Hand-over note, visit to a railway workshop group

They refurbish bearing saddles and gauge wear by hand, which is slow and differs from fitter to fitter. They want a floor-standing six-axis industrial robot arm with a 3D scanner on its flange. Other workshops have asked for the same, so plan for 1,000 a year.

What it has to do:
- Carry 10 kg at an ISO 9409-1-40-4-M6 flange, centre of mass up to 50 mm ahead of the face and 50 mm off its axis. Other tools will follow the scanner.
- Bring the wrist centre 1,300 mm out from the turning axis.
- Turn a full half-turn either way: the conveyor is in front, the reference block exactly behind.
- Move the three main joints at 150°/s or more.
- Return to a taught pose within 0.1 mm.
- Scan with at least 500 mm of free space to the saddle, and read wear to 0.1 mm.

Where it lives:
- The cell is hosed down: IP67. The foot must be at least 250 mm above the floor.
- Footing within 700 × 700 mm; 400 kg at most, without the cabinet.
- Their cabinet stays. It has six 400 V servo drives, 24 V and a two-channel stop. It connects through one size 16B power plug and one 12-contact M23 signal plug, with positions over RS-422.
- 600 W average on the inspection round.
- After a stop nothing may sag, and a fitter must be able to free one joint at a time.
- Joint positions must survive a year unpowered. Electronics are serviced with the robot bolted down.

Works cost aim: €20,000 without the cabinet.

Our side: a mid-sized machine builder with milling, turning, grinding, gear hobbing, sheet metal, welding, painting and electronics assembly. We have no tooth grinder. Outside we have foundries for iron and light metal, forges, die casters, moulders for plastic and rubber, extruders, hardeners, platers and the usual drive and bearing houses.

The designer's answer:

**What 10 kg at arm's length asks**

1. **Link lengths.** The shoulder stands 150 mm ahead of the turning axis, the lower arm is 700 mm and the elbow-to-wrist length 600 mm: 1,450 mm straight. At the required 1,300 mm, level with the shoulder, the elbow is still bent 56°, so the scanner can still move in and out.

2. **Holding torques.** Estimated masses are 32 kg for the lower arm, 26 kg for the arm housing with its motors, 7 kg for the forearm and 5 kg for the wrist.
   - Axis 2, arm level: (32 × 0.35 + 26 × 0.70 + 7 × 1.03 + 5 × 1.30 + 10 × 1.425) × 9.81 = 563 N m.
   - Axis 3, housing taken as balanced: (7 × 0.33 + 5 × 0.60 + 10 × 0.725) × 9.81 = 123 N m.
   - Axes 4 and 5: the load's centre lies √(115² + 50²) = 125 mm from the wrist centre, so 10 × 9.81 × 0.125 = 12.3 N m. Axis 6: 4.9 N m.

**Turning big joints with a hole through the middle**

3. **One beam beside the frame.** A forked lower arm needs a second bearing in line with the first. A single beam can hang on the reducer's own angular contact pair. The same reducer under the frame sees about 563 + 80 × 9.81 × 0.15 = 680 N m of tipping from the level arm, and its bearings take 2,450 N m.

4. **Motor beside the axis.** A motor straight on a 36.75 : 1 hollow cycloidal reducer gives 7 × 36.75 × 0.8 = 206 N m, too little for axis 2, and blocks the cable way. A 24 : 84 spur stage raises the ratio to 128.6, which gives 7 × 128.6 × 0.8 = 720 N m rated; the peak is limited to 1,900 N m. At 180°/s the motor runs at 3,860 of its 4,500 rpm. The pinion's teeth carry 20 / 0.024 = 833 N, about 61 MPa at their roots.

5. **An idler on axes 1 and 2.** Meshed directly, motor 1 would stand 108 mm from the axis and cut into the tower where the harness rises. An idler moves it out to 170 mm.

6. **One drive set for axes 1 and 2.** Axis 1 holds no weight and could take a smaller motor. The cost aim decides against that: one motor, reducer, pinion and centre wheel are then made or bought 2,000 times a year.

7. **Elbow.** A 28 : 104 spur pair and a 36.57 : 1 reducer make 135.8 : 1, so 2.4 × 135.8 × 0.8 = 260 N m against 123.

8. **A stop that gives way.** A fixed 18 mm pin at 192 mm radius would meet the frame's 13 mm lug about 4.6° short of the half-turn. The pin therefore pivots and leans 12.7° each way before it stops the frame.

**A small wrist with three motions**

9. **Motors behind the forearm.** The tilt motor with its shaft is about 143 mm long, and the wrist is 126 mm across its bosses. All three wrist motors sit in the arm housing. One turns the forearm, and two drive concentric shafts through it.

10. **High ratio at the end.** With a 3 : 1 bevel pair the tilt axis gets 0.72 × 47/23 × 3 = 4.4 N m, and it needs 12.3. Hypoid pairs of 30 : 1 give 61.3 : 1 in all. At 60% efficiency that is 0.72 × 61.3 × 0.6 = 26 N m, and the axis is rated at 21. Axis 6 is rated at 10 N m, through a second pair and two mitre gears. The hypoids are bought as lapped pairs, because a generator would not pay at this volume.

11. **Forearm bearings.** Elbow peak torque of 660 N m puts 1.1 kN on the wrist centre. With bearings 87 mm apart the front one carries 1.1 × 388 / 87 = 4.9 kN, against its 14 kN rating.

**Metal where it pays**

12. **Iron low and slender, aluminium at the elbow.** Base, turning frame, lower arm and forearm are ductile iron, more than twice as stiff as aluminium for the same section. The arm housing, nose and wrist fork hang far out and are A356, which eases the load on axis 2.

13. **Sand casting.** The housings have closed rooms that steel cores could not leave, so die casting loses. Sand casting asks for draft, mostly 1 to 1.5°, 2.5 mm of stock on machined faces and main walls of 5 to 8 mm.

**Wires that twist, water that must stay out**

14. **Harness inside, scanner hose outside.** Tubes of 55 mm bore in axes 1 and 2 and 40 mm in axis 3 pass the harness, which lies loose over 485, 585 and 570 mm at the joints. The wrist's centre is full of shafts, so the scanner's cables run outside in a hose. It draws slack through a guide on the base.

15. **Seals.** Lip seals close the turning joints, O-rings and sealant the gear rooms, and 1.5 mm NBR gaskets most covers of the wiring rooms. The 4 mm cable cover is thin, so eighteen M5 screws press it down.

**Standing in a wet cell**

16. **Stand.** A welded six-sided column of 6 mm sheet lifts the foot 290 mm. The top plate is faced from 20 to 19 mm after welding, which removes the distortion. Each 1,000 N m of tipping at the floor pulls the worst of six anchors with 1.3 kN.

17. **Electronics from below.** Measurement board and battery sit on a plate behind the column, so they come out with the robot bolted down. Six sealed buttons each free one brake.

**Keeping two cameras true**

18. **Scanner.** Projector and cameras stand on one cast tray. The cameras are 390 mm apart and toed in 14°, so their views cross 195 / tan 14° = 782 mm ahead of their rear mounting screws, 655 mm beyond the projector lens. Two dowels and four screws, which are reached from behind the bracket, let the calibrated unit come off whole.

**Making**
- Iron and A356 castings: sand cast, then milled or turned. The nose's two bearing seats are bored in one chucking.
- Spur gears: 16MnCr5, hobbed, case-hardened and superfinished. This smooths the flanks but leaves the hardening distortion, so each tooth is thinned by 0.04 module.
- Shafts, tubes and tool flange: turned; hardened or ground where needed.
- Plates and brackets: laser-cut, some bent. Gaskets: die-cut. Scanner shells: moulded ABS.
- Bought: motors with resolvers and brakes, reducers, hypoids, bearings, seals, connectors, projector and cameras.

**Assembly**
1. Build the frame with both main drives; bolt it to the base over the stop pin.
2. Add the lower arm, then the arm housing with the elbow drive and the nose, which is built on a bench with forearm and shafts.
3. Load the wrist through the fork's side, shim it, close it and screw it to the forearm.
4. Pull in the harness, close the covers, and bolt the robot to its stand.
5. Fill oil and grease, zero each axis with a gauge blade in its notches, and test the brakes.
6. Fit the closed, calibrated scanner and its hose.

**Check against the brief**
- Payload: met for holding; 563 of 720, 123 of 260, 12.3 of 33 and 21, and 4.9 of 10 N m. Fast moves at full load are to be tested. The scanner's centre of mass lies farther ahead than 50 mm; its torques on the wrist are to be worked out.
- Flange: met, four M6 on a 40 mm circle round a 25 mm recess. Reach: met, 1,450 mm against 1,300. Half-turn: met, with less than 1° to spare before the stop.
- Main joint speed: met, 180 to 185°/s against 150.
- Return within 0.1 mm: to be tested, and at risk. Tooth play on axis 1 is 0.32 / 84 / 36.75 × 1,300 = 0.13 mm. Play in the mitre pair can move a camera 0.02 / 16 × 205 = 0.26 mm, and the 3 minutes of arc in axis 4's last mesh, with the scanner tilted, 0.00087 × √(205² + 150²) = 0.22 mm. Each pose is therefore taught with an approach point 1° away on axes 1, 4 and 6, within their ranges. The controller ends every move to the pose slowly from that point, so that the same tooth flanks touch; whether load and cables leave them so is to be tested.
- Free distance: met by geometry, 655 mm against 500; focus and field of view to be tested. Wear to 0.1 mm: to be tested.
- IP67: to be tested on the arm; missed by the scanner, whose shell is vented. It comes off or is covered for washing. To meet IP67, its shells must lose their vents and be sealed all round, lens and windows included; how the projector's 25 W then gets out through the tray is to be worked out.
- Foot height: met, 290 mm against 250. Footing: met, within a 620 mm square of the 700 allowed; the base and the hose's slack reach out behind it.
- Mass: met, 335 of 400 kg by estimate.
- Cabinet connections: met for the arm's plugs, one size 16B and one 12-contact M23 with RS-422; the scanner has its own supply and network cables. Whether the cabinet can feed the release buttons only while the drives are off is to be asked. 600 W: to be tested.
- No sagging: missed until the brakes have closed. From then on axis 2 holds 16 × 128.6 = 2,060 N m, but the stop cuts drives and brakes together, and the arm drops a little before they grip; how far is to be tested. To prevent it, the cabinet's stop must let the drives bring the arm to rest and hold it until the brakes grip, and only then cut them, which may cost a safe delay relay in each channel. Whether the workshops' cabinet allows this, and how long the delay must be, is to be worked out with them. The model that follows has neither this nor the scanner's seals: the stop holds up the robot's release, the seals only the scanner's. Freeing single joints: met, one button for each of six brakes, though the flange also turns when axis 5 alone is freed and tilted, and the wrist tilts by a thirtieth of axis 4's turn. Axes 2 and 3 fall when freed: the arm must be slung first, and a sign that says so isn't in the model yet.
- Positions for a year: met by calculation, 3.6 Ah / 0.3 mA = 16 months from a fresh battery; a part-used one must be changed before such a year.
- Service in place: met; battery and measurement board come out with the service plate, the brake board with the connector plate.
- €20,000: not costed; bought parts and shop hours are to be added up before release. Shared main drives, bought hypoids and sand castings serve it.
- Open weak spots: the hose bends tightly at the ends of axes 1, 4 and 6 and will wear early there, axis 1's end being where the reference block stands. Its clips and free lengths must be changed to ease the bends. The scanner can meet the forearm from a little over 100° of tilt, and axis 5 goes to 115°; the controller must stop it at 100° while the scanner is on. Axes 5 and 6 share motor 6's speed, so some combined moves must slow down.

design.py (build123d, millimetres) builds the pieces and their assembly, and ends with product, the parts list, where each made piece names the folder of its shop programs. Its other words: bodies: what moves as one, the first standing still; joins: how the copies of a body hold; joints: a tree, each at 0 in the pose drawn; stops: copies that meet at the end of a range; couples: gears, screws, belts and cables; followers: pushed along until they touch; order: each copy with the way it comes from, and how far; show: about six seconds of the product at work; stands: false if it is held, hung or bolted down; mounted: what a wall, door or bench holds; pushed: stays until it is moved on; yearly: how many are made in a year; spec: the ratings, loads, sizes and flows of such a product; drives: what moves each axis; tools: tool points with their payload; harnesses: wires and cables with their ends, holds and runs, cut to length; tolerances: datums, sizes and fits that matter, by piece. Part 1 of 5:

FILE: design.py
import math
from bisect import bisect
from collections import namedtuple
from functools import cache
from itertools import accumulate

from build123d import *


# An outline is a list of corner circles (u, v, radius), anticlockwise; a negative radius is an inside corner.
# A turned piece is a list of steps (diameter, from, to) outside, and one inside; a gap between two steps is a taper.
# Rows of a lofted body are (along, across from, across to, low, high, fullness, parting).
Motor = namedtuple("Motor", "side length flange cap spigot neck circle screw shaft reach seat key end")
Reducer = namedtuple("Reducer", "pilot boss out_circle out_screw out_count body case flange_d flange case_circle case_screw case_count sleeve tube wheel wall motor_face")
Gear = namedtuple("Gear", "module teeth width bore key hub")
Bearing = namedtuple("Bearing", "bore outside width seat")
Cut = namedtuple("Cut", "kind at out d depth name")
X, Y, Z = Vector(1, 0, 0), Vector(0, 1, 0), Vector(0, 0, 1)

# Axes
PEDESTAL_H = 290
SHOULDER_X, SHOULDER_Z = 150, 486.5
LOWER_ARM, FOREARM, FLANGE_X = 700, 600, 65
POSE = (0, 7, -21, 0, 0, -2)
RANGES = ((-180, 180), (-90, 150), (-245, 65), (-200, 200), (-115, 115), (-400, 400))
SPEEDS = (180, 180, 185, 385, 400, 460)

# Shop standards
STOCK = 2.5  # on cast faces that are machined
DRAFT = 1.5
LEAD_IN = 0.5
PRESS, SEAT, BOND = 0.03, 0.01, 0.04  # on a shaft: press fit, bearing seat k5; play for retaining compound
NIP = 0.1  # by which a clamped ring stands proud of its seat
NOTCH_W = 3  # each axis is at zero when one gauge blade enters the notches of both its links
GASKET, SQUEEZED, SHIM, DOWEL_DEPTH = 1.5, 1.2, 0.5, 9
PLATE_T, COVER_T = 10, 4  # covers with and without blind threads
PITCH = {3: 0.5, 4: 0.7, 5: 0.8, 6: 1, 8: 1.25, 10: 1.5, 12: 1.5, 16: 2, 20: 1.5, 45: 1.5}  # M12, M20 and M45 are the fine threads of plugs, glands and the lock nut
CLEAR = {3: 3.4, 4: 4.5, 5: 5.5, 6: 6.6, 8: 9, 10: 11, 16: 18.5}
HEAD = {3: (5.5, 2.5), 4: (7, 3), 5: (8.5, 4), 6: (10, 5), 8: (13, 6), 10: (16, 8), 16: (24, 14)}  # ISO 4762: head, key
BUTTON = {3: (5.7, 1.65, 2), 4: (7.6, 2.2, 2.5), 5: (9.5, 2.75, 3)}  # ISO 7380: head, height, key
SINK = {4: 8, 5: 10, 6: 11, 8: 15, 10: 18, 16: 34}
FLUSH = 5.5  # depth of a counterbore that hides an M5 head
END_THREAD, END_GAP = {3: 9, 5: 12.5, 8: 19}, 0.2  # DIN 332 D in a motor's shaft; by which a shaft ends short of what its screw clamps
END_WASHERS, END_SCREWS = {3: (3.2, 12, 1), 5: (5.3, 20, 1.5), 8: (9, 28, 3)}, {3: "Screw M3x8", 5: "Button screw M5x10", 8: "Screw M8x20"}
MOTOR_WASHER = (4.3, 9, 0.8)  # ISO 7089 M4, over the wide holes in the wrist motors' flanges

# Pedestal
FLOOR_T, WALL_T, WALL_BEND, PEDESTAL_X = 15, 6, 8, -15
TOP_SHEET, TOP_T = 20, 19  # as cut, and as faced after welding
FLOOR_PLATE = [(x, y, 5) for x, y in ((305, -153), (305, 153), (153, 305), (-153, 305), (-305, 153), (-305, -153), (-153, -305), (153, -305))]
TOP_PLATE = [(x, y, 5) for x, y in ((270, -140), (270, 140), (95, 276), (-250, 276), (-250, -276), (95, -276))]
ANCHORS = [(275, 0), (125, 272), (-125, 272), (-275, 0), (-125, -272), (125, -272)]
COLUMN_FLAT = 228  # from the middle to each of the six faces; the 4 mm fillet weld stays 5 clear of the foot bolts
FLOOR_HOLE, TOP_HOLE, SLEEVE_SEAT = 380, 300, 4
TOP_CLAMP_HOLES, TOP_CLAMP_LAND = [(60, -165), (60, 165), (-60, 165), (-60, -165)], 12  # the land under the machine's clamp screws isn't faced

# Base
FOOT_HOLES = [(-150, -205, 32), (-150, 205, 32), (240, 0, 45)]  # x, y, seat of the bolt
FOOT_CLAMP_HOLES = [(-150, -231), (-150, 231), (250, -24), (250, 24)]  # hold the base on the machine
GUIDE_SLEEVE = ([(24.97, 0, 20)], [(17, 0, 20)])
SKIRT_Z, BASE_WALL, BASE_RIB, BASE_REAR = 5, 8, 13, -381
BASE_RING = [(0, 0, 238), (-40, 138, 100), (-240, 85, 30), (-240, -85, 30), (-40, -138, 100)]  # it draws in ahead of the rear block, which leaves the side bolts in the open
BASE_DECK = [(0, 0, 198), (-40, 138, 60), (-217, 52, 30), (-217, -52, 30), (-40, -138, 60)]
BASE_LEDGE = [(-50, -226, 8), (-50, 226, 8), (-124, 233, 8), (-200, 233, 8), (-200, -233, 8), (-124, -233, 8)]
BASE_BOX = [(-194, -228, 14), (-194, 228, 14), (BASE_REAR + 14, 228, 14), (BASE_REAR + 14, -228, 14)]
RING_Z, DECK_Z, BOX_Z, BOX_HALF, SLOPE_X, SLOPE_Z = 90, 112, 128, 135, -280, 12
BASE_CLIP_AT = (100, 34)  # on the near slope: up from its lowest corner, and in from its outer edge
BASE_ROOM = [(0, 0, 68), (-130, 108, -40), (-215, 100, 18), (-347, 100, 18), (-347, -100, 18), (-215, -100, 18), (-130, -108, -40)]
BOTTOM_WAY = [*BASE_ROOM[:3], (-223, 100, 18), (-223, -100, 18), *BASE_ROOM[-2:]]
SERVICE_WAY = [(-291, -100, 18), (-291, 100, 18), *BASE_ROOM[3:5]]  # opens behind the pedestal
BOTTOM_Z, CROSSBAR_Z = 15.5, 31
PANEL_Z, PANEL_SIZE, PANEL_WINDOW = 70, (256, 108), (220, 72)
POWER_Y, SIGNAL_Y, KEYPAD_Y, KEY_PITCH = 58, -17, -70, 17
SMB_AT, SMB_SIZE, BRAKE_BOARD, BOARD_T = (-319, -35), (84, 130), (68, 60), 1.6
BATTERY_AT = (SMB_AT[0], 78)
EARTH_AT, EARTH_Z, LUG_T = (-342, 58), 109, 1
EARTH_BAR, EARTH_HOLES, EARTH_WAYS = (10, 82, 8), [(0, -35), (0, 35)], [7 * (k - 3.5) for k in range(8)]
PIN_X, PIN_PIVOT_Z, PIN_SLOT = 192, 70, (19, 38)
ZERO_POST, ZERO_POST_R, ZERO_POST_Z = X.rotate(Axis.Z, 110), 160, 157  # the way to it from axis 1, how far, its top
STOP_PIN = ([(18, -11, 89)], [])

# Main drives; the motors' shaft ends and the reducers' screw rings are to the robot maker's order
BIG = Reducer(72, 160, 104, 10, 12, 205, (19, 76), 250, (30, 52), 228, 8, 12, 80, 60, 81, 106, 128)
SMALL = Reducer(56, 110, 84, 8, 10, 146, (16, 58), 181, (24, 40), 166, 6, 8, 58, 45, 62, 80, 90)
MAIN_MOTOR = Motor(116, 160, 14, 26, 95, 3, 130, 8, 22, 47, 20, 6, 8)
ELBOW_MOTOR = Motor(80, 112, 9, 22, 70, 3, 90, 5, 16, 28, 14, 5, 5)
ROLL_MOTOR = Motor(55, 137, 7, 16, 40, 32, 63, 4, 14, 51.5, 17.5, 5, 5)  # its neck holds the output bearing, next to the pinion
TILT_MOTOR = Motor(55, 97, 7, 16, 40, 3, 63, 4, 9, 30.5, 19, 3, 3)
TURN_MOTOR = TILT_MOTOR._replace(length=77)
MAIN_PINION, CENTRE_WHEEL = Gear(2, 24, 20, MAIN_MOTOR.shaft, 6, None), Gear(2, 84, 20, BIG.sleeve, 10, None)
HK2020 = Bearing(20, 26, 20, 25.98)  # a drawn cup takes its size from its seat: N6 in steel, R6 in aluminium
SHORT_IDLER, LONG_IDLER = Gear(2, 31, 20, HK2020.seat, 0, (36, 3.8)), Gear(2, 55, 20, HK2020.seat, 0, (36, 3.8))
ELBOW_PINION, ELBOW_WHEEL = Gear(1.5, 28, 14, ELBOW_MOTOR.shaft, 5, None), Gear(1.5, 104, 14, SMALL.sleeve, 10, None)
BIG_RATIO, SMALL_RATIO, HYPOID_RATIO = 36.75, 36.57, 30
BACKLASH = 0.04  # modules, off each gear; the shop has no gear grinder, so the hardened flanks are superfinished in a vibratory bowl
STUD_SEAT, STUD_PRESS = 16, 0.05  # H7/v6: the fit alone holds the overhung idler stud
IDLER_STUD = ([(34, -29, -26.2), (19.99, -26.2, 0), (STUD_SEAT + STUD_PRESS, 0, 14)], [])
TUBE_STEP, TUBE_WALL, BUSH_WALL = 2, 2.5, 1.2  # the press seat is larger than the seal's track, which passes it untouched
BIG_TUBE, SMALL_TUBE = (([(unit.tube + TUBE_STEP + 2 * PRESS, -5, 25), (unit.tube, 25, end)], [(unit.tube - 2 * TUBE_WALL, -5, end)]) for unit, end in ((BIG, 120), (SMALL, 91)))


def centres(*train):
    """From the first gear's axis to the last one's, in a straight train."""
    return sum(a.module * (a.teeth + b.teeth) / 2 for a, b in zip(train, train[1:]))


def polar(radius, degrees, about=(0, 0)):
    return about[0] + radius * math.cos(math.radians(degrees)), about[1] + radius * math.sin(math.radians(degrees))


# Turning frame
SHOULDER = (SHOULDER_X, SHOULDER_Z)
TRAIN_2 = -72  # the way from axis 2 to its motor
DRIVE_1 = Plane((0, 0, 162), -X, Z)  # output face of each reducer; z toward the motor, x along the gear train
DRIVE_2 = Plane((SHOULDER_X, -104, SHOULDER_Z), X.rotate(Axis.Y, -TRAIN_2), Y)
DRIVE_3 = Plane((0, -112, 0), -X, Y)
MOTOR_1 = Plane((-centres(CENTRE_WHEEL, SHORT_IDLER, MAIN_PINION), 0, DRIVE_1.origin.Z + BIG.motor_face), X, Z)
MOTOR_2_AT = polar(centres(CENTRE_WHEEL, LONG_IDLER, MAIN_PINION), TRAIN_2, SHOULDER)
MOTOR_2 = Plane((MOTOR_2_AT[0], DRIVE_2.origin.Y + BIG.motor_face, MOTOR_2_AT[1]), -X, Y)
MOTOR_3 = Plane((-centres(ELBOW_WHEEL, ELBOW_PINION), DRIVE_3.origin.Y + SMALL.motor_face, 0), X, Y)
DRUM = [(0, 0, 165), (-165, 0, 110)]
FLOOR_Z, DRUM_Z, DRUM_TOP, FRAME_WALL, FRAME_RIM = 166, 182, 284, 8, 26
DRUM_CREASE, DRUM_LEAN, DRUM_EDGE = 234, 26, 30  # where the wall turns into the sloping shoulder, its angle, its round at the top
GEAR_CASE = [(*SHOULDER, 170), (217, 312, 88)]
CASE_COVER_Y, CASE_RIM_Y, CASE_BACK_Y = -100, -84, 12
LIFTING_EYE = (2, 603)
CASE_HOLES = [(25, 494), (88, 363)]  # for the user's fittings
EYE_LUG = [(*LIFTING_EYE, 38), (60, 520, 45), (115, 625, 42)]
COLLAR_R, COLLAR_H = 98, 14  # shields the output seals of axes 1 and 2
SHELF_Z = MOTOR_1.origin.Z + MAIN_MOTOR.length
TOWER = [(-81, 318, 24), (108, 318, 24), (*SHOULDER, 68), (40, SHELF_Z + 25, -25), (-81, SHELF_Z - 24, 24)]  # far side
TOWER_NEAR_Y, TOWER_RIM_Y = -50, 92
TOWER_RIB, RIB_H = [(-57, 312, 9), (30, 384, 9)], 9
SCOOP_AT, SCOOP_R, SCOOP_FLOOR, SCOOP_COVE = (165, 400), 190, -80, 46
# The rib that sweeps round the scoop: its crest's radius; then rows of angle, y of the crest, width and depth of its outer flank
SWEEP_R = 196
SWEEP_ROWS = [(196, -44, 50, 14), (201, -68, 66, 30), (207, -110, 66, 66), (214, -148, 52, 52), (224, -169, 38, 26), (235, -172, 32, 22), (245, -160, 30, 22), (254, -132, 26, 20), (262, -84, 22, 16)]
SHELF_HOLE, TOWER_GLAND, LEVEL_PLUG = (-66, 14), (70, 385), Vector(0, 168, 255)
# The hood is screwed to motor 1 alone. A thick O-ring seals it to the shelf, squeezed by 10 to 30% over a step of 0.7 each way
LEAD_WAY, SHELF_RING, SHELF_GROOVE = 36, (42, 7), (9.5, 4.4)  # the ring's bore and cord; its groove's width and depth
HOOD_SIZE, HOOD_X, HOOD_TOP, HOOD_WALL, HOOD_EDGE = (198, 126, 20), -129, 506, 5, 10
HOOD_LID = [(-66, -28, 22), (-28, -52, 28), (16, -46, 30), (62, 34, 24), (46, 50, 24), (-16, 22, 30)]
LID_TILT, LID_H, LID_EDGE, LID_RIM, LID_SEAT, LID_VENT = 22, 18, 16, 12, 4.5, (35, -21)
LID_BOSS = (10, 12)  # diameter and depth of the metal round each lid screw, which keeps its hole shut to the hood's room
LID_FACE = Plane((-120, -88, SHELF_Z), X, (-Y).rotate(Axis.X, -LID_TILT))
MOTOR_COVER_H = 52

# Lower arm
ARM_PARTING, ARM_INNER, ARM_WALL = 152, 131, 7  # distances from the robot's middle plane
ARM_ROWS = [(s, -w, w, ARM_INNER, high, (n, 6), ARM_PARTING) for s, w, high, n in (
    (-5, 79, 221, 3), (100, 78, 221, 3.5), (230, 75, 218, 4.5), (330, 66, 214, 6), (450, 61, 207, 6), (550, 57, 198, 6), (630, 55, 189, 6), (705, 54, 181, 6))]
ARM_PLANE = Plane((0, 0, 0), Z, -Y)
SHOULDER_CAP_Y, ELBOW_CAP_Y, CAP_BORE, CAP_D = -228, -189, 124, 133
ARM_BOSSES = [(-38, -221, 273), (38, -221, 273), (-38, -213, 423), (38, -213, 423)]
HATCH_Z, HATCH_Y, HATCH_SIZE = 345, -127, (84, 150)
ARM_EARTH = Plane((0, -198, HATCH_Z), X, Y)
DAMPER, DAMPER_HOLES, DAMPER_SLEEVE = (60, 18, 13), 30, (5.2, 7, 4)
SHOULDER_LUG, ELBOW_LUG = (-20, 20, -103, 140), (14, 53, -111, 582)  # x from, x to, y of the top, z of the middle
SHOULDER_NOTCH_X, ELBOW_NOTCH_X = -13, 33.5  # on the tops of the lugs
HUB_HOLE = Plane((0, -195, 0), Y, (-Z).rotate(Axis.Y, 15)).offset(79)
STOP_BOSS, STOP_RADIUS_2, STOP_RADIUS_3, OVERRUN = 13, 140, 128, 2

# Arm housing and forearm, from the elbow
HOUSING = [(-72, -12, 104), (5, -88, 45), (110, -107, 24), (114, 54, 28), (0, 0, 114), (-75, 68, 42), (-128, 60, 40)]
HOUSING_FAR = [*HOUSING[:3], (144, -74, -8), (205, -54, 12), (205, 67, 12), *HOUSING[4:]]
# The flat-sided box over the belly: its outline in the middle plane, and on the near face
HOUSING_SIDE = ([HOUSING[0], (40, -104, -30), (205, -62, 12), *HOUSING_FAR[5:]],
                [(-72, 2, 92), (40, -74, -30), (205, -32, 12), (205, 60, 12), (0, 0, 106), (-75, 62, 40), (-126, 60, 37)])
BELLY = [*HOUSING[:3], (110, -20, 24)]
CHIN, CHIN_X = [(-67.5, -42, 7), (-28, -101, 9), (0, -101, 11), (29, -94, 17), (82, -54, 10)], 131  # round motor 4 and its pinion
HOUSING_NEAR_Y, BELLY_Y, HOUSING_RIM_Y, HOUSING_WALL, HOUSING_COVER_H = -75, -42, 94, 6, 36
HOUSING_FRONT, FRONT_WALL, HOUSING_EDGE = 188, 18, 7
HOUSING_BOSS, HOUSING_BOSS_Y = (-140, 76, 7), -79  # for the user's fittings
ELBOW_CASE = [(0, 0, 110), (-70, 4, 84)]
ELBOW_COVER_Y, ELBOW_RIM_Y = -109, DRIVE_3.origin.Y + SMALL.flange[0]
PLATE_X, NOSE_X, NOSE_FLANGE_X, NOSE_STEP, NOSE_END, WRIST_FACE = 140, 150, 197, 204, 320, -130
NOSE_FLANGE = [(-67, 68, 7), (-67, -42, 7), (-28, -101, 8.5), (29, -94, 16), (82, -56, 10), (82, 70, 10), (0, 71, 10)]
NOSE_SCREWS, NOSE_DOWELS = [(-64, 64), (-67, 38), (-67, -36), (-32, -97), (82, -56), (82, 68)], [(-48, -71), (80, 40)]  # dowels and far screws
# The gear case of the three wrist motors reaches into the housing, behind the nose's flange
NOSE_POT, POT_ROOM = [(0, 0, 65.5), (-13, -94.5, 7), (28.5, -94.5, 7), (50, -66, 12), (71.5, -35, 7), (71.5, 6, 7), (49.5, 65, 7), (8, 65, 7), (-40, 55, 6.5)], 3.5
MOTOR_PLATE_SCREWS, MOTOR_PLATE_DOWELS = [(-40, 55), (65, 21), (60, -48), (41, -78), (-37, -55)], [(-24, -69), (59, 35)]
ROLL_PINION, ROLL_WHEEL = Gear(1.5, 23, 12, ROLL_MOTOR.shaft, ROLL_MOTOR.key, (27, 10)), Gear(1.5, 75, 12, 45, 8, (60, 8))
ROLL_RECESS = (21, 4.5)  # in the pinion, for its end screw: diameter, depth
WRIST_PINION, TILT_WHEEL, TURN_WHEEL = Gear(1.5, 23, 9, TILT_MOTOR.shaft, TILT_MOTOR.key, (20, 10)), Gear(1.5, 47, 8, 20, 3, (29, 11)), Gear(1.5, 47, 8, 9, 3, None)
ROLL_SET, ROLL_SLIDE = 0.1, 0.4  # a set screw pushes motor 4 so far into the mesh, which leaves 3 minutes of arc; room each way in its slot
MOTOR_4_AT = polar(centres(ROLL_WHEEL, ROLL_PINION) - ROLL_SET, -84)
MOTOR_5_AT, MOTOR_6_AT = polar(centres(TILT_WHEEL, WRIST_PINION), 57), polar(centres(TURN_WHEEL, WRIST_PINION), -16)
MOTOR_ROOM = 4  # from a motor to the raw casting
MOTOR_WINDOW = [(3, 69, 7), (-18, 0, 7), (-18, -98, 7), (34, -98, 7), (75, -39, 7), (75, 10, 7), (53, 69, 7)]
TURN_WHEEL_X, TILT_WHEEL_X, TUBE_REAR, ROLL_WHEEL_X, FRONT_BEARING_X = 152, 162, 172, 184, 294
SHAFT_BEARINGS_X, SHAFT_SEALS_X, INNER_SEAL_X = (182, 452), (198, 446), 167.5  # the seals by their backs
SEALS = {160: (180, 8), 110: (130, 8), 90: (110, 12), 80: (90, 5), 75: (85, 5), 60: (80, 8), 45: (65, 8), 22: (28, 4), 20: (26, 4), 10: (16, 4)}  # shaft: outside, width
TUBE_D, TUBE_TRACK, ROD_TRACK, SHAFT_WAY = 22, 21.9, 10, 25  # the outer shaft as bought, and as ground within its seals' h11; the inner shaft's track; the bore behind the seals
JOINT_X = FOREARM + WRIST_FACE
FOREARM_ROWS = [(x, -w, w, -h, h, n, 0) for x, w, h, n in ((NOSE_END, 59, 59, 2), (365, 52, 52, 2), (410, 47, 47, 2), (432, 49, 48, 2.6), (455, 56, 54, 5), (JOINT_X + 4, 56, 54, 5.5))]
WRIST_SCREWS, WRIST_DOWELS = [(y, z) for y in (-43, 43) for z in (-41, 41)], [(36, 26), (-36, 26)]  # dowels
# The aluminium seats of axes 4 and 5 are so tight that they still grip when warm; their rings go in with the housing at 100 C, and the preload is shimmed afterwards
B7010, B71816, B30202 = Bearing(50, 80, 16, 79.95), Bearing(80, 100, 10, 99.94), Bearing(15, 35, 11.75, 34.96)
B6804, B689, B6901, B6803 = Bearing(20, 32, 7, 32 - SEAT), Bearing(9, 17, 5, 17 - SEAT), Bearing(12, 24, 6, 24 - SEAT), Bearing(17, 26, 5, 26 - SEAT)
B3201, B3004, HK1512 = Bearing(12, 32, 15.9, 32 - SEAT), Bearing(20, 42, 16, 42 + BOND), Bearing(15, 21, 12, 20.97)
LOCK_NUT = (ROLL_WHEEL.bore, 65, 11)  # KMK 9: thread, outside, width
FOREARM_JOURNALS = [(LOCK_NUT[0], TUBE_REAR, 189), (ROLL_WHEEL.bore + 2 * PRESS, 189, 204.5), (50 + SEAT, 204.5, 220 + SHIM), (58, 220 + SHIM, 284), (80 + 2 * SEAT, 284, 304), (90, 304, NOSE_END + 2)]
INNER_SEAL_SEAT = (SEALS[ROD_TRACK][0], TILT_WHEEL_X + B689.width, INNER_SEAL_X + SEALS[ROD_TRACK][1])
TILT_SHAFT = ([(20 - BOND, TILT_WHEEL_X, 181.5), (20 + SEAT, 181.5, 190), (TUBE_TRACK, 193, SHAFT_BEARINGS_X[1]), (20 + SEAT, SHAFT_BEARINGS_X[1], 474)],
              [(B689.seat, TILT_WHEEL_X, INNER_SEAL_SEAT[1]), INNER_SEAL_SEAT, (15, INNER_SEAL_SEAT[2], 474)])
TURN_SHAFT = ([(9 - BOND, TURN_WHEEL_X - 1, 161), (9 + SEAT / 2, 161, INNER_SEAL_X), (ROD_TRACK, INNER_SEAL_X + 1.5, 174), (14, 174, 475), (12 + SEAT, 475, 509.8)], [])
TILT_SHAFT_KEYS, TURN_SHAFT_KEYS, KEY, ROLL_KEY = (176.5, 468.5), (156, 494), (3, 8), (ROLL_WHEEL.key, 18)  # places; width and length

# Wrist, from its centre
WRIST_ROWS = [(x, -h, h, -w, w, n, 0) for x, h, w, n in ((WRIST_FACE - 4, 54, 56, 5.5), (-112, 54, 56, 5.5), (-85, 51, 53, 4), (-55, 48, 48, 3.5), (-20, 44, 45, 3.5))]
BARREL_R, BARREL_Y, BOSS_R, BOSS_Y, FORK_BORE, FORK_FACE, SLOT_HALF, SLOT_ANGLE = 55.5, 52, 32, 63, 92, 46, 12, 132
FORK_FLUTES = [((-89, 31), 42, 16, 47), ((-105, -9), 34, 24, 53)]  # middle, length, height, floor
WRIST_GEAR, SLEEVE_GEAR = Gear(1, 33, 10, 12, 3, (24, 14)), Gear(1, 33, 10, 20, 3, (29, 9))
PINION_Y, PINION_Z = polar(centres(WRIST_GEAR, WRIST_GEAR), -32)  # the hypoid offset
PINIONS = [(PINION_Y, PINION_Z), (-PINION_Y, PINION_Z)]
HYPOIDS = {"Tilt": (43, -31), "Turn": (41, -28.5)}  # radius of the wheel, tip of the pinion
GEAR_ROOM = [(PINION_Y, PINION_Z, 21), (38, -3, 11), (0, 0, 22), (-38, -3, 11), (-PINION_Y, PINION_Z, 21)]
GEAR_ROOM_X, NEEDLE_X, TAPER_Y = -90, -60, 45
RETAINER_R, RETAINER_BORE, RETAINER_EAR, RETAINER_TURNS = 19, 27, 21.5, (45, 135)
SPACER, SHORT_SPACER, SHAFT_SPACER = ([(16, 0, 14)], [(12.1, 0, 14)]), ([(15.5, 0, 5)], [(12.1, 0, 5)]), ([(24, 0, 4)], [(20.1, 0, 4)])
TILT_TRACKS, TILT_SEAL_Y, TILT_RIM = (80, 75), 15, 87  # of the cover's side and the closed side; the bore between their seals
TILT_HOUSING = ([(56, -36, -20.5), (TILT_TRACKS[1], -20.5, -14.5), (TILT_RIM - 0.3, -14.5, 14.5), (TILT_TRACKS[0], 14.5, 20.5), (65, 20.5, 32)], [(B3004.seat, -36, -20.5), (36, -20.5, -18), (48, -18, 32)])
WHEEL_CIRCLE, COVER_CIRCLE, FLANGE_BEARING_X = 56.5, 101, 25.5
TRUNNION_STUB = (ROD_TRACK, 55.5, 98)  # comes out through the cover and carries the cable clip between axes 5 and 6
TRUNNION = ([(47.98, 27, 32), (65, 32, 37), (29.98, 37, 42.5), (20, 42.5, TAPER_Y), (15 + SEAT, TAPER_Y, 55.5), TRUNNION_STUB], [])
WRIST_COVER = ([(FORK_BORE - 0.04, FORK_FACE - 2.5, FORK_FACE), (2 * BARREL_R - 2, FORK_FACE, BARREL_Y), (2 * BOSS_R, BARREL_Y, BOSS_Y)], [(70, FORK_FACE - 2.5, 48), (B30202.seat, 48, 56.75 + SHIM), (28, 56.75 + SHIM, 58.5), (SEALS[ROD_TRACK][0], 58.5, BOSS_Y)])
MITRE_MODULE, MITRE_TEETH, MITRE_FACE, MITRE_ADD, MITRE_DED = 2, 16, 6, 1.6, 2  # stub teeth
MITRE_PLAY = 0.02  # in the pair, as its two shims set it: 4 minutes of arc at the flange
FLANGE_HEX, WHEEL_HEX, MITRE_BORE = 12, 17, 11.8  # across the flats of the pressed hexagons that carry the torque of axis 6
FLANGE_CIRCLE, FLANGE_RECESS = 40, 25  # ISO 9409-1-40-4-M6
TOOL_FLANGE = ([(MITRE_BORE + 2 * SEAT, -35.2, -24.5), (13.7, -24.5, -11), (16, -11, 25), (17 + SEAT / 2, 25, 35.5), (20, 35.5, 56.5), (50, 56.5, FLANGE_X)], [(FLANGE_RECESS, FLANGE_X - 4, FLANGE_X)])

# Scanner, from the flange face
ADAPTER_H, BRACKET_T, ADAPTER_CIRCLE = 38, 10, 52
ADAPTER = ([(FLANGE_RECESS - 0.03, -3, 0), (64, 0, ADAPTER_H)], [])
TRAY_X, TRAY_FLOOR, TRAY_RIM, POST_H, SHELL_WALL = ADAPTER_H + BRACKET_T, 56, 78, 80, 2.5
SCANNER_BRACKET = [(0, 0, 34), (64, 60, 10), (64, 100, 10), (24, 182, 10), (-24, 182, 10)]
SCANNER_SCREWS, SCANNER_DOWELS = [(-22, 70), (44, 70), (22, 160), (-22, 160)], [(22, 70), (0, 160)]  # reached from behind the bracket
WING = [(225, -83, 15), (225, -60, 15), (111, 135, -40)]
CROWN, CROWN_R = [(TRAY_RIM, 183), (115, 179), (150, 171), (172, 154)], 18  # x and z along the top, which falls toward the front
SHELL_SEAM, SHELL_EDGE, CAMERA_EDGE, SEAM_EDGE = [(0, -1018, 1000)], 12, 6, 1.3
CAMERA_FRONT, PROJECTOR_FRONT, LENS_TIP = 157, CROWN[-1][0], 212
CAMERA_POSTS, PROJECTOR_POSTS = [(-130, -54), (130, -54), (0, -45)], [(-135, 5), (135, 5), (-46, 110), (46, 110)]
SIDE_PANEL, SIDE_PANEL_X, SIDE_PANEL_T = (72, 190, 4), 123, 1.5
CAMERA_Y, CAMERA_Z, CAMERA_X, TOE_IN, WINDOW_D, LENS_Z = 195, -62, 85, 14, 36, 30
PROJECTOR_SCREWS = [(y, LENS_Z + z) for y in (-46, 46) for z in (-25, 25)]
HOSE_D, GUIDE_D, CABLES_D = 28.5, 45, 22  # bores of the clips: for the hose, its guide, and the cables
HOSE_GUIDE = ([(GUIDE_D, -32, 68)], [(39, -32, 68)])


# ---------------------------------------------------------------- sketches and features

def cross_section(x, y0, y1, z0, z1, n, mid, slope):
    """The outline across X at x: y0 to y1 wide at height mid, z0 to z1 high. n: 2 an ellipse, 3 full, 6 nearly square; (above, below) if they differ. Both halves lean in from mid by slope, the draft."""
    y, half, edges = (y0 + y1) / 2, (y1 - y0) / 2, []
    for high, power in zip((z1 - mid, z0 - mid), n if isinstance(n, tuple) else (n, n)):
        if abs(high) < 1e-6:
            edges.append(Edge.make_line((x, y1, mid), (x, y0, mid)))
            continue
        lean = min(slope * abs(high), 0.6 * half)
        turns = [k * math.pi / 400 for k in range(401)]
        rise = [abs(math.sin(t)) ** (2 / power) if 0 < k < 400 else 0 for k, t in enumerate(turns)]
        fine = [Vector(x, y + (half - lean * r) * math.copysign(abs(math.cos(t)) ** (2 / power), math.cos(t)), mid + high * r) for t, r in zip(turns, rise)]
        run = [0, *accumulate((b - a).length for a, b in zip(fine, fine[1:]))]
        spots = [(bisect(run, s := run[-1] * k / 12) - 1, s) for k in range(1, 12)]
        points = [fine[0], *(fine[i] + (fine[i + 1] - fine[i]) * ((s - run[i]) / (run[i + 1] - run[i])) for i, s in spots), fine[-1]]
        ways = [Vector(0, -lean, way * high).normalized() * (run[-1] / 12) for way in (1, -1)]
        edges.append(Edge.make_spline(points, ways, parameters=list(range(13)), scale=False))
    return Wire(edges)


def even(rows):
    """Rows at even steps, on curves that pass through the given ones and never overshoot them: a loft through uneven sections bulges."""
    flat = [(*r[:5], *(r[5] if isinstance(r[5], tuple) else (r[5], r[5])), r[6]) for r in rows]
    steps = [math.hypot(b[0] - a[0], max(abs(v - u) for u, v in zip(a[1:5], b[1:5]))) for a, b in zip(flat, flat[1:])]
    rates = [[(v - u) / h for u, v in zip(a, b)] for a, b, h in zip(flat, flat[1:], steps)]
    slopes = [rates[0], *([2 * p * q / (p + q) if p * q > 0 else 0 for p, q in zip(a, b)] for a, b in zip(rates, rates[1:])), rates[-1]]
    out, count = [], 14
    for i in range(count):
        s, k = i * sum(steps) / (count - 1), 0
        while k < len(steps) - 1 and s > steps[k]:
            s, k = s - steps[k], k + 1
        t, h = s / steps[k], steps[k]
        r = [(1 + 2 * t) * (1 - t) ** 2 * a + t * (1 - t) ** 2 * h * p + t * t * (3 - 2 * t) * b + t * t * (t - 1) * h * q for a, b, p, q in zip(flat[k], flat[k + 1], slopes[k], slopes[k + 1])]
        out.append((*r[:5], (r[5], r[6]), r[7]))
    return out


def body(rows, wall=0, at=Plane.XY):
    """A smooth solid through the rows, or with wall the room inside it."""
    rows = [(x, y0 + wall, y1 - wall, z0 + wall, z1 - wall, n, mid) for x, y0, y1, z0, z1, n, mid in rows]
    return Solid.make_loft([at * cross_section(*row, math.tan(math.radians(DRAFT))) for row in even(rows)])


def on(axis, level, points):
    """Points of a sketch, laid on the plane across "x" (y, z), "y" (x, z) or "z" (x, y)."""
    return [Vector({"x": (level, u, v), "y": (u, level, v), "z": (u, v, level)}[axis]) for u, v in points]


def within(plane, level, points=((0, 0),)):
    return [plane.from_local_coords((u, v, level)) for u, v in points]


def circle_of(d, count, first=0, about=(0, 0)):
    return [polar(d / 2, first + 360 * k / count, about) for k in range(count)]


def corners(w, h, about=(0, 0)):
    return [(about[0] + a * w / 2, about[1] + b * h / 2) for a, b in ((1, -1), (1, 1), (-1, 1), (-1, -1))]


def moved(points, by):
    return [(u + by[0], v + by[1]) for u, v in points]


def oblong(w, h, r, about=(0, 0)):
    return [(*p, r) for p in corners(w - 2 * r, h - 2 * r, about)]


def rim(outline, axis="z", level=0, grow=0):
    """The closed line of arcs and tangents round an outline's circles."""
    rings = [(u, v, r + grow) for u, v, r in outline]
    if len(rings) == 1:
        return Wire.make_circle(rings[0][2], Plane(on(axis, level, [rings[0][:2]])[0], z_dir=on(axis, 1, [(0, 0)])[0]))
    normals = [math.degrees(math.atan2(b[1] - a[1], b[0] - a[0]) - math.acos((a[2] - b[2]) / math.dist(a[:2], b[:2]))) for a, b in zip(rings, rings[1:] + rings[:1])]
    edges = []
    for k, (a, b) in enumerate(zip(rings, rings[1:] + rings[:1])):
        start, sweep = normals[k - 1], (normals[k] - normals[k - 1]) % math.copysign(360, a[2])
        edges.append(Edge.make_three_point_arc(*on(axis, level, [polar(a[2], start + sweep * t, a) for t in (0, 0.5, 1)])))
        edges.append(Edge.make_line(*on(axis, level, [polar(a[2], normals[k], a), polar(b[2], normals[k], b)])))
    return Wire(edges)


def sketch(outline, axis="z", level=0, grow=0):
    return Face(rim(outline, axis, level, grow))


def spaced(outline, inset, count, first=0.5):
    """Screw places at even steps along an outline."""
    line = rim(outline, grow=-inset)
    return [(round(p.X), round(p.Y)) for p in (line.position_at((k + first) / count) for k in range(count))]


def pad(outline, axis, start, end, grow=0, edge=0, draft=DRAFT):
    """An outline extruded with draft from start to end, and rounded there."""
    lean = abs(end - start) * math.tan(math.radians(draft))
    way = on(axis, end - start, [(0, 0)])[0]
    solid = Solid.make_loft([rim(outline, axis, start, grow), rim(outline, axis, end, grow - lean)], ruled=True) if draft else Solid.extrude(sketch(outline, axis, start, grow), way)
    return solid.fillet(edge, solid.faces().sort_by(Axis((0, 0, 0), way))[-1].edges()) if edge else solid


def blend(shape, radius):
    """Adds a shape to the part being built, with a fillet where the two meet."""
    add(shape)
    fillet(edges(Select.NEW), radius)


def half_section(points, plane=Plane.XY):
    """The sketch of (radius, height) points that is revolved about the plane's normal."""
    return Face(Wire.make_polygon([plane.from_local_coords((r, 0, z)) for r, z in points]))


def flank(steps, inside=False):
    """(radius, height) along turned steps, with a lead-in on every outer corner."""
    way, points = -1 if inside else 1, []
    for k, (d, z0, z1) in enumerate(steps):
        for z, other, inward in ((z0, k - 1, 1), (z1, k + 1, -1)):
            drop = 2 * LEAD_IN
            if 0 <= other < len(steps):
                drop = way * (d - steps[other][0]) / 2 if math.isclose(z, steps[other][2 if other < k else 1]) else 0
            corner = [(d / 2 - way * LEAD_IN, z), (d / 2, z + inward * LEAD_IN)] if d and drop >= 1.5 * LEAD_IN else [(d / 2, z)]
            points += corner[::inward]
    return points


def flanks(turned):
    """Outer and inner flank of a turned piece; a blind bore ends on the axis."""
    (outer, inner), ends = turned, (turned[0][0][1], turned[0][-1][2])
    if not inner:
        return flank(outer), [(0, ends[0]), (0, ends[1])]
    inner = [(0, ends[0], inner[0][1])] * (inner[0][1] > ends[0]) + inner + [(0, inner[-1][2], ends[1])] * (inner[-1][2] < ends[1])
    return flank(outer), flank(inner, inside=True)


def turning(turned, plane=Plane.XY):
    outer, inner = flanks(turned)
    return half_section(outer + inner[::-1], plane)


def tap_drill(d):
    return round(d - PITCH[d] + 0.01, 1)


def cutter(cut):
    """What one hole takes away, under z = 0. A seat, a step deep in a bore or a reamed hole has a lead-in, a blind thread its deeper tap drill."""
    r, low, point = cut.d / 2, -cut.depth, math.tan(math.radians(20))
    if cut.kind == "tap":
        core, floor = tap_drill(cut.d) / 2, low - 2 * PITCH[cut.d]
        side = [(r, STOCK), (r, low), (core, low), (core, floor), (0, floor - core * point)]
    elif cut.kind == "ream":
        side = [(r + 0.3, STOCK), (r + 0.3, 0), (r, -0.3), (r, low), (r - 0.1, low), (r - 0.1, low - 1), (0, low - 1 - (r - 0.1) * point)]
    elif cut.kind in ("seat", "step"):
        side = [(r + LEAD_IN, 0.5), (r + LEAD_IN, 0), (r, -LEAD_IN), (r, low), (0, low)]
    else:
        side = [(r, 1), (r, low), (0, low - r * point * (cut.kind == "pin"))]
    return Solid.revolve(half_section([(0, side[0][1]), *side]), 360, Axis.Z)


def holes(cuts):
    """Cuts a table of machined holes, seats, spot faces and notches into the part being built."""
    for cut in cuts:
        if cut.kind == "notch":
            start, end = cut.at
            extrude(Plane(start + cut.out * STOCK, end - start, cut.out) * sketch([(0, 0, cut.d / 2), ((end - start).length, 0, cut.d / 2)]), cut.depth + STOCK, dir=-cut.out, mode=Mode.SUBTRACT)
            continue
        with Locations(*(Plane(p, z_dir=cut.out) for p in cut.at)):
            add(cutter(cut), mode=Mode.SUBTRACT)


def zero_notch(start, run, out, depth=2):
    return Cut("notch", [Vector(start), Vector(start) + run], out, NOTCH_W, depth, "zero notch")


def hexagon(flats, level):
    return Face(Wire.make_polygon(on("z", level, circle_of(flats / math.cos(math.radians(30)), 6))))


def hexagon_flats(flats, start, end):
    """Mills six flats on a shaft along z, for a light press fit."""
    extrude(sketch([(0, 0, flats)], "z", start) - hexagon(flats + 2 * SEAT, start), end - start, dir=Z, mode=Mode.SUBTRACT)


def sunk_screws(points, out, size, thickness, sink, name):
    return [Cut("sink", points, out, SINK[size], sink, name), Cut("drill", [p - out * sink for p in points], out, CLEAR[size], thickness - sink + STOCK, name)]


def faced(outline, axis, level, way, grow=0, height=2 * STOCK):
    """Mills the stock off a face, as far as the outline goes."""
    extrude(sketch(outline, axis, level, grow), height, dir=on(axis, way, [(0, 0)])[0], mode=Mode.SUBTRACT)


def plate(outline, thickness, rounds=(), windows=(), grow=0):
    """A flat cut piece. rounds: (diameter, places); windows: outlines."""
    with BuildPart() as flat:
        with BuildSketch():
            add(sketch(outline, grow=grow))
            for d, places in rounds:
                with Locations(*places):
                    Circle(d / 2, mode=Mode.SUBTRACT)
            for window in windows:
                add(sketch(window), mode=Mode.SUBTRACT)
        extrude(amount=thickness)
    return flat.part


def grown(outline, by):
    return [(u, v, r + by) for u, v, r in outline]


def tooth_angle(module, teeth, r, backlash=BACKLASH):
    """Half the angle that a 20 degree involute tooth fills at radius r."""
    pitch = module * teeth / 2
    involute = lambda radius: math.tan(a := math.acos(min(pitch * math.cos(math.radians(20)) / radius, 1))) - a
    return math.degrees((math.pi / 2 - backlash) * module / 2 / pitch + involute(pitch) - involute(r))


def teeth_sketch(gear):
    pitch = gear.module * gear.teeth / 2
    tip, root = pitch + gear.module, pitch - 1.25 * gear.module
    foot = max(pitch * math.cos(math.radians(20)), root + 0.3 * gear.module)
    half = lambda r: tooth_angle(gear.module, gear.teeth, r)
    heel, step, edges = half(foot) + math.degrees(0.16 * gear.module / root), 360 / gear.teeth, []
    for a in (step * k for k in range(gear.teeth)):
        for side in (-1, 1):
            edges.append(Edge.make_three_point_arc(*(polar(r, a + side * half(r)) for r in (foot, (foot + tip) / 2, tip))))
            edges.append(Edge.make_line(polar(root, a + side * heel), polar(foot, a + side * half(foot))))
        edges.append(Edge.make_three_point_arc(*(polar(tip, a + side * half(tip)) for side in (-1, 0, 1))))
        edges.append(Edge.make_line(polar(root, a + heel), polar(root, a + step - heel)))
    return Face(Wire(edges))


def key_tall(key):
    """DIN 6885: square up to 6 wide, then 8 x 7 and 10 x 8."""
    return min(key, key / 2 + 3)


def key_height(bore, key):
    return bore / 2 + key_tall(key) - key / 2 + 0.2


def key_seat(size, radius, along):
    """Sketch on the floor of a parallel key's seat, on the +x side of a shaft along z."""
    w, length = size
    return sketch([(0, along - (length - w) / 2, w / 2), (0, along + (length - w) / 2, w / 2)], "x", radius - w / 2)


# ---------------------------------------------------------------- pedestal

def make_floor_plate():
    return plate(FLOOR_PLATE, FLOOR_T, [(18, ANCHORS), (FLOOR_HOLE, [(0, 0)])])


def make_pedestal_wall():
    """Half of the six-sided column, with three bends."""
    radius = WALL_BEND + WALL_T
    column = [(*p, radius) for p in circle_of(2 * (COLUMN_FLAT - radius) / math.cos(math.radians(30)), 6, 30)]
    with BuildPart() as wall:
        with BuildSketch():
            add(sketch(column))
            add(sketch(column, grow=-WALL_T), mode=Mode.SUBTRACT)
        extrude(amount=PEDESTAL_H - FLOOR_T - TOP_T)
        split(bisect_by=Plane.XZ)
    return wall.part


FEET = [hole[:2] for hole in FOOT_HOLES]
TOP_LAND = [(*hole, TOP_CLAMP_LAND) for hole in TOP_CLAMP_HOLES]
TOP_PLATE_CUTS = [
    Cut("drill", on("z", TOP_SHEET, TOP_CLAMP_HOLES), Z, CLEAR[8], TOP_SHEET, "clamp holes"),
    Cut("seat", on("z", TOP_T, FEET[:1]), Z, 25, SLEEVE_SEAT, "guide sleeve"),
    Cut("tap through", on("z", TOP_T, FEET), Z, 16, TOP_T, "foot bolts")]


def make_top_plate(machined=True):
    """Face, seats and threads are cut after welding; the second guide sleeve stands in a slot."""
    with BuildPart() as top:
        add(plate(TOP_PLATE, TOP_SHEET, [(TOP_HOLE, [(0, 0)])]))
        if machined:
            extrude(sketch(TOP_PLATE, "z", TOP_T, 1) - sketch(TOP_LAND, "z", TOP_T), STOCK, dir=Z, mode=Mode.SUBTRACT)
            faced(dowel_slot(FEET[:2], 25), "z", TOP_T, -1, height=SLEEVE_SEAT)
            holes(TOP_PLATE_CUTS)
    return top.part


def make_turned(turned):
    with BuildPart() as piece:
        revolve(turning(turned), Axis.Z)
    return piece.part


def make_guide_sleeve():
    return make_turned(GUIDE_SLEEVE)


# ---------------------------------------------------------------- features that the three main joints share

def output_screws(unit):
    return circle_of(unit.out_circle, unit.out_count)


def output_pin(unit):
    return [polar(unit.out_circle / 2, 180 / unit.out_count)]


def case_screws(unit):
    return circle_of(unit.case_circle, unit.case_count, 180 / unit.case_count)


def motor_screws(motor):
    return circle_of(motor.circle, 4, 45)


def output_cuts(unit, plane, thickness):
    """Pilot, dowel hole and screw ring of the link that a reducer's output carries."""
    out = plane.z_dir
    return [Cut("seat", within(plane, 0), out, unit.pilot, 6, "reducer pilot"),
            Cut("ream", within(plane, 0, output_pin(unit)), out, 6, 8, "reducer dowel"),
            Cut("sink", within(plane, -thickness - STOCK, output_screws(unit)), -out, SINK[unit.out_screw], STOCK, "reducer screw heads"),
            Cut("drill", within(plane, 0, output_screws(unit)), out, CLEAR[unit.out_screw], thickness + STOCK, "reducer screws")]


def reducer_cuts(unit, plane):
    """Seats of the reducer's case and output seal in a gear cover."""
    out, face, floor = plane.z_dir, unit.flange[0], unit.case[0] - 1
    return [Cut("seat", within(plane, face), out, unit.body, face - floor, "reducer case"),
            Cut("seat", within(plane, floor), out, unit.boss + 20, 8, "output seal"),
            Cut("bore", within(plane, floor - 8), out, unit.boss + 3, 9, "output clearance"),
            Cut("tap", within(plane, face, case_screws(unit)), out, unit.case_screw, 2 * unit.case_screw, "reducer screws")]


def gear_room_cuts(unit, plane, motor, seat, pinion, idler=None):
    """Seats of cable tube seal, idler stud and motor in the back wall of a gear room."""
    out, wall = plane.z_dir, unit.motor_face - unit.wall
    cuts = [Cut("bore", within(plane, unit.wall - STOCK), -out, unit.tube + 32, STOCK, "seal boss"),
            Cut("seat", within(plane, unit.wall), -out, unit.tube + 20, 8, "cable tube seal"),
            Cut("bore", within(plane, unit.wall + 8), -out, unit.tube + 4, wall + 6, "cable way"),
            Cut("fit", within(seat, 0), out, motor.spigot, 3.5, "motor spigot"),
            Cut("bore", within(seat, -3.5), out, pinion.module * (pinion.teeth + 2) + 4, wall, "pinion way"),
            Cut("tap", within(seat, 0, motor_screws(motor)), out, motor.screw, 14 if idler else 8, "motor screws")]
    if idler:
        stud = [(centres(CENTRE_WHEEL, idler), 0)]
        cuts += [Cut("bore", within(plane, unit.wall - STOCK, stud), -out, 40, STOCK, "idler face"), Cut("seat", within(plane, unit.wall, stud), -out, STUD_SEAT, 15, "idler stud")]
    return cuts


BRACKET_HOLES, BRACKET_H, BRACKET_W, BRACKET_FOOT, BRACKET_SHEET = [(-9, -2), (9, -2)], 30, 32, 10, 2


def bracket_cuts(plane):
    return [Cut("bore", within(plane, STOCK), plane.z_dir, 42, STOCK, "bracket face"), Cut("tap", within(plane, 0, BRACKET_HOLES), plane.z_dir, 4, 9.5, "bracket screws")]


def earth_cuts(points, out):
    return [Cut("sink", [p + out * STOCK for p in points], out, 24, STOCK, "earth face"), Cut("tap", points, out, 5, 10, "earth screws")]


def dowel_slot(dowels, d=8):
    """The second dowel stands in a slot that points at the first."""
    (u0, v0), (u1, v1) = dowels
    return [(*polar(side, math.degrees(math.atan2(v1 - v0, u1 - u0)), (u1, v1)), d / 2 + 0.01) for side in (-1, 1)]


def plug_cuts(points, out, thickness, sunk=2):
    return [Cut("sink", points, out, 20, sunk, "oil plug face"), Cut("tap through", [p - out * sunk for p in points], out, 12, thickness, "oil plugs")]


# ---------------------------------------------------------------- base

NECK_T = 20
BOTTOM_SCREWS, SERVICE_SCREWS = spaced(BOTTOM_WAY, -7.5, 10), spaced(SERVICE_WAY, -7.5, 8)
PANEL = Plane((BASE_REAR, 0, PANEL_Z), -Y, -X)
PANEL_SCREWS = [(u, v) for u in (-118, 0, 118) for v in (-45, 45)]
SLOPE_WAY = Vector(SLOPE_X - BASE_REAR, 0, BOX_Z - SLOPE_Z)
BOX_SIDE = max(v + r for _, v, r in BASE_BOX)
SLOPES = [Plane((BASE_REAR, side * BOX_SIDE, SLOPE_Z), SLOPE_WAY, Vector(0, side * (BOX_HALF - BOX_SIDE), SLOPE_WAY.Z).cross(SLOPE_WAY) * side) for side in (-1, 1)]
BASE_CLIP = Plane(SLOPES[0].from_local_coords(BASE_CLIP_AT), SLOPE_WAY, SLOPES[0].z_dir)
BASE_CUTS = [
    *output_cuts(BIG, DRIVE_1, NECK_T),
    *(Cut("bore", on("z", z + STOCK, [(x, y)]), Z, SINK[16], STOCK, "foot bolt face") for x, y, z in FOOT_HOLES),
    Cut("drill", on("z", 0, FEET), -Z, CLEAR[16], 48, "foot bolts"),
    Cut("drill", on("z", 0, FOOT_CLAMP_HOLES), -Z, CLEAR[6], 48, "clamp holes"),
    Cut("seat", on("z", 0, FEET[:2]), -Z, 25, 17, "guide sleeves"),
    Cut("tap", on("z", BOTTOM_Z, BOTTOM_SCREWS + SERVICE_SCREWS), -Z, 5, 10, "bottom plate screws"),
    Cut("tap", within(PANEL, 0, PANEL_SCREWS), -X, 5, 10, "connector plate screws"),
    *earth_cuts(on("z", EARTH_Z, moved(EARTH_HOLES, EARTH_AT)), -Z),
    zero_notch(ZERO_POST * (ZERO_POST_R - 10) + Z * ZERO_POST_Z, ZERO_POST * 20, Z),
    Cut("tap", within(BASE_CLIP, 0), BASE_CLIP.z_dir, 6, 12, "hose clip"),
    Cut("pin", [Vector(PIN_X + 26, 0, PIN_PIVOT_Z)], X, 8, 50, "stop pin pivot")]

PIN_POCKET = [(PIN_X, side * (PIN_SLOT[1] - PIN_SLOT[0]) / 2, PIN_SLOT[0] / 2) for side in (-1, 1)]
PIN_POCKET_Z = PIN_PIVOT_Z - 15


def rear_block(wall=0):
    """The base's rear, whose two corners slope from the connector face down to the skirt."""
    with BuildPart() as block:
        add(pad(BASE_BOX, "z", SKIRT_Z, BOX_Z - wall, grow=-wall, draft=1))
        for slope in SLOPES:
            split(bisect_by=slope.offset(-wall), keep=Keep.BOTTOM)
        if not wall:
            fillet({edge for face in block.faces() if face.normal_at().Z > 0.3 for edge in face.edges()}, 6)
    return block.part


@cache
def base_rooms():
    """Ribbed pockets that are open underneath, and the sealed room of boards and harness"""
    neck = DRIVE_1.origin.Z
    with BuildPart() as pockets:
        for outline, corner, low, top, edge in ((BASE_RING, 186, SKIRT_Z, RING_Z, 12), (BASE_DECK, 134, 70, DECK_Z, 8)):
            front, left, *_, right = grown(outline, -BASE_WALL)
            add(pad([front, left, (-92, corner, 22), (-92, -corner, 22), right], "z", low, top - BASE_WALL, edge=edge))
        add(rear_block(BASE_WALL))
        add(pad([(BASE_CLIP.origin.X + 7, BASE_CLIP.origin.Y + 7, 15)], "z", BOX_Z, BASE_CLIP.origin.Z - 18, draft=3), mode=Mode.SUBTRACT)
        add(pad(BASE_ROOM, "z", BOX_Z, 0, grow=18), mode=Mode.SUBTRACT)
        add(pad(oblong(60, 2 * BOX_HALF + 4, 8, (BASE_REAR + 20, 0)), "z", BOX_Z, 0), mode=Mode.SUBTRACT)
        add(pad([(PIN_X - 2, 0, 32), (250, 0, 36)], "z", DECK_Z, 0), mode=Mode.SUBTRACT)
        for angle in (0, 50, -50, 100, -100):
            add(pad([(*polar(60, angle), BASE_RIB / 2), (*polar(245, angle), BASE_RIB / 2)], "z", DECK_Z, 0), mode=Mode.SUBTRACT)
    with BuildPart() as room:
        add(pad(BASE_ROOM, "z", CROSSBAR_Z, DECK_Z - BASE_WALL, edge=6))
        for way in (BOTTOM_WAY, SERVICE_WAY):
            add(pad(way, "z", SKIRT_Z, CROSSBAR_Z + 1))
        add(pad(oblong(160, 220, 16, (-279, 0)), "z", 90, BOX_Z - BASE_WALL, edge=6))
        add(pad([(0, 0, 72)], "z", 90, neck - NECK_T - STOCK, edge=5, draft=4))
        add(pad([(0, 0, BIG.pilot / 2 - 4)], "z", 130, neck + 14))
        extrude(sketch(oblong(*PANEL_WINDOW, 10, (0, PANEL_Z)), "x", BASE_REAR - STOCK), 36, dir=X)
        for at in moved(EARTH_HOLES, EARTH_AT):
            add(pad([(*at, 10)], "z", BOX_Z, EARTH_Z - STOCK), mode=Mode.SUBTRACT)
    with BuildPart() as relief:
        add(pad(BASE_ROOM, "z", SKIRT_Z, BOTTOM_Z - STOCK, grow=19))
        add(pad(oblong(30, 2 * BOX_HALF + 3, 2, (BASE_REAR + 26.5, 0)), "z", SKIRT_Z, BOTTOM_Z - STOCK))
    return pockets.part, room.part, relief.part


@cache
def base_skin():
    neck, (front, _, front_seat) = DRIVE_1.origin.Z, FOOT_HOLES[2]
    toe = oblong(64, 68, 20, (front - 5, 0))
    with BuildPart() as base:
        add(pad(BASE_RING, "z", SKIRT_Z, RING_Z, edge=20))
        blend(pad(BASE_DECK, "z", 70, DECK_Z, edge=12), 8)
        add(pad([(PIN_X - 8, 0, 34)], "z", 70, DECK_Z + 1 + STOCK, edge=2))
        add(pad([(front, 0, 22), (front + 60, 0, 32)], "z", front_seat + STOCK, BOX_Z, draft=-DRAFT), mode=Mode.SUBTRACT)
        add(rear_block())
        extrude(sketch(oblong(*PANEL_SIZE, 8, (0, PANEL_Z)), "x", BASE_REAR - STOCK, grow=2), 10 + STOCK, dir=X)
        add(pad(BASE_LEDGE, "z", SKIRT_Z, FOOT_HOLES[0][2] + STOCK, edge=3))
        add(pad(toe, "z", SKIRT_Z, front_seat + STOCK))
        for x, y in FEET:
            add(pad(oblong(84, 70, 8, (x - 12, y)) if y else toe, "z", SKIRT_Z, -STOCK))
        blend(pad([(0, 0, 85)], "z", DECK_Z - 8, neck + STOCK), 28)
        blend(pad([(ZERO_POST.X * ZERO_POST_R, ZERO_POST.Y * ZERO_POST_R, 11)], "z", DECK_Z - 2, ZERO_POST_Z, edge=1, draft=2), 4)
    return base.part


def make_base():
    with BuildPart() as base:
        add(base_skin())
        add(base_rooms(), mode=Mode.SUBTRACT)
        split(bisect_by=Plane.XY)
        faced([(0, 0, 100)], "z", DRIVE_1.origin.Z, 1)
        faced(BASE_ROOM, "z", BOTTOM_Z, -1, grow=17, height=10)
        faced(oblong(*PANEL_SIZE, 8, (0, PANEL_Z)), "x", BASE_REAR, -1, grow=4)
        faced([(PIN_X - 8, 0, 36)], "z", DECK_Z + 1, 1)
        faced(PIN_POCKET, "z", PIN_POCKET_Z, 1, height=70)
        holes(BASE_CUTS)
    return base.part


def make_hose_guide():
    """The hose slides through it, and draws its slack from the floor as axis 1 turns."""
    return make_turned(HOSE_GUIDE)


STOP_PIN_CUTS = [Cut("drill", [X * 9], X, 8.2, 19, "pivot")]


def make_stop_pin():
    """It leans over in its pocket before it stops the frame, which lets axis 1 reach 180 degrees each way."""
    with BuildPart() as pin:
        revolve(turning(STOP_PIN), Axis.Z)
        holes(STOP_PIN_CUTS)
    return pin.part


BOTTOM_TOP = BOTTOM_Z - SQUEEZED
BASE_BRACKET = Plane((-200, -9, BOTTOM_TOP), X, Z)
SMB_HOLES = corners(SMB_SIZE[0] - 10, SMB_SIZE[1] - 10)
BRAKE_BOARD_HOLES = corners(BRAKE_BOARD[0] - 9, BRAKE_BOARD[1] - 9)
BATTERY_HOLES = [(-36, 0), (36, 0)]
KEYS = [(KEY_PITCH * u, KEY_PITCH * v) for v in (0.5, -0.5) for u in (-1, 0, 1)]
POWER_HOLES, SIGNAL_HOLES = corners(103, 32), corners(22, 22)
POWER_CUT_OUT, SIGNAL_CUT_OUT, KEY_HOLE = (86, 35, 3), 21, 13  # size 16B housing, M23 socket


def plate_cuts(rim_screws, *taps):
    """The screw holes of a sealed plate, and its blind threads: (size, on top or not, places)."""
    return [Cut("drill", on("z", PLATE_T, rim_screws), Z, CLEAR[5], PLATE_T, "rim screws"),
            *(Cut("tap", on("z", PLATE_T * top, at), Z if top else -Z, size, 6, "blind threads") for size, top, at in taps)]


BOTTOM_PLATE_CUTS = plate_cuts(BOTTOM_SCREWS, (4, True, moved(BRACKET_HOLES, tuple(BASE_BRACKET.origin))))
SERVICE_PLATE_CUTS = plate_cuts(SERVICE_SCREWS, (3, True, moved(SMB_HOLES, SMB_AT) + moved(BATTERY_HOLES, BATTERY_AT)))
CONNECTOR_PLATE_CUTS = [
    *plate_cuts(PANEL_SCREWS, (3, False, moved(BRAKE_BOARD_HOLES, (-KEYPAD_Y, 0))), (3, True, moved(SIGNAL_HOLES, (-SIGNAL_Y, 0))), (4, True, moved(POWER_HOLES, (-POWER_Y, 0)))),
    Cut("drill", on("z", PLATE_T, moved(KEYS, (-KEYPAD_Y, 0))), Z, KEY_HOLE, PLATE_T, "buttons")]


def make_under_plate(way, cuts):
    with BuildPart() as bottom:
        extrude(sketch(way, grow=15), PLATE_T, dir=Z)
        holes(cuts)
    return bottom.part


def make_bottom_plate(tapped=True):
    return make_under_plate(BOTTOM_WAY, BOTTOM_PLATE_CUTS * tapped)


def make_service_plate(tapped=True):
    """Carries battery and measurement board, and comes off the robot where it stands."""
    return make_under_plate(SERVICE_WAY, SERVICE_PLATE_CUTS * tapped)


def make_bottom_gasket():
    return plate(BOTTOM_WAY, GASKET, [(CLEAR[5], BOTTOM_SCREWS)], [BOTTOM_WAY], grow=15)


def make_service_gasket():
    return plate(SERVICE_WAY, GASKET, [(CLEAR[5], SERVICE_SCREWS)], [SERVICE_WAY], grow=15)


def make_connector_plate(tapped=True):
    with BuildPart() as panel:
        add(plate(oblong(*PANEL_SIZE, 8), PLATE_T, [(SIGNAL_CUT_OUT, [(-SIGNAL_Y, 0)])], [oblong(*POWER_CUT_OUT, (-POWER_Y, 0))]))
        holes(CONNECTOR_PLATE_CUTS * tapped)
    return panel.part


def make_connector_gasket():
    return plate(oblong(*PANEL_SIZE, 8), GASKET, [(CLEAR[5], PANEL_SCREWS)], [oblong(*PANEL_WINDOW, 10)])


KEYPAD_MAT, KEY_WEB, KEY_NUB = (oblong(56, 42, 6), 1.5), 0.7, 2.4  # the nub stands 0.6 off its switch


def make_keypad():
    """Six sealed brake release buttons on one mat, bonded behind the connector plate."""
    with BuildPart() as keypad:
        extrude(sketch(KEYPAD_MAT[0]), KEYPAD_MAT[1], dir=-Z)
        for key in KEYS:
            add(pad([(*key, 4)], "z", 0, PLATE_T, edge=1))
            add(pad([(*key, 2)], "z", -KEYPAD_MAT[1], -KEY_NUB))
            revolve(half_section([(3.6, -KEYPAD_MAT[1]), (7, -KEYPAD_MAT[1]), (KEY_HOLE / 2, -KEY_WEB), (4.1, -KEY_WEB)], Plane((*key, 0))), Axis((*key, 0), Z), mode=Mode.SUBTRACT)
    return keypad.part


def make_measurement_board():
    return plate(oblong(*SMB_SIZE, 2), BOARD_T, [(3.2, SMB_HOLES)])


def make_brake_board():
    return plate(oblong(*BRAKE_BOARD, 2), BOARD_T, [(3.2, BRAKE_BOARD_HOLES)])


def angle_section(foot, height, t):
    """Sketch across x of sheet bent up at y = foot, with an inner radius of one thickness."""
    with BuildSketch(Plane.YZ) as bent:
        Polygon((-foot, 0), (foot, 0), (foot, height), (foot - t, height), (foot - t, t), (-foot, t), align=None)
        fillet(bent.vertices().sort_by_distance((foot, 0))[0], 2 * t)
        fillet(bent.vertices().sort_by_distance((foot - t, t))[0], t)
    return bent.sketch


BRACKET_SLOT = (14, 4, BRACKET_H - 7)  # for the cable tie: length, width, height
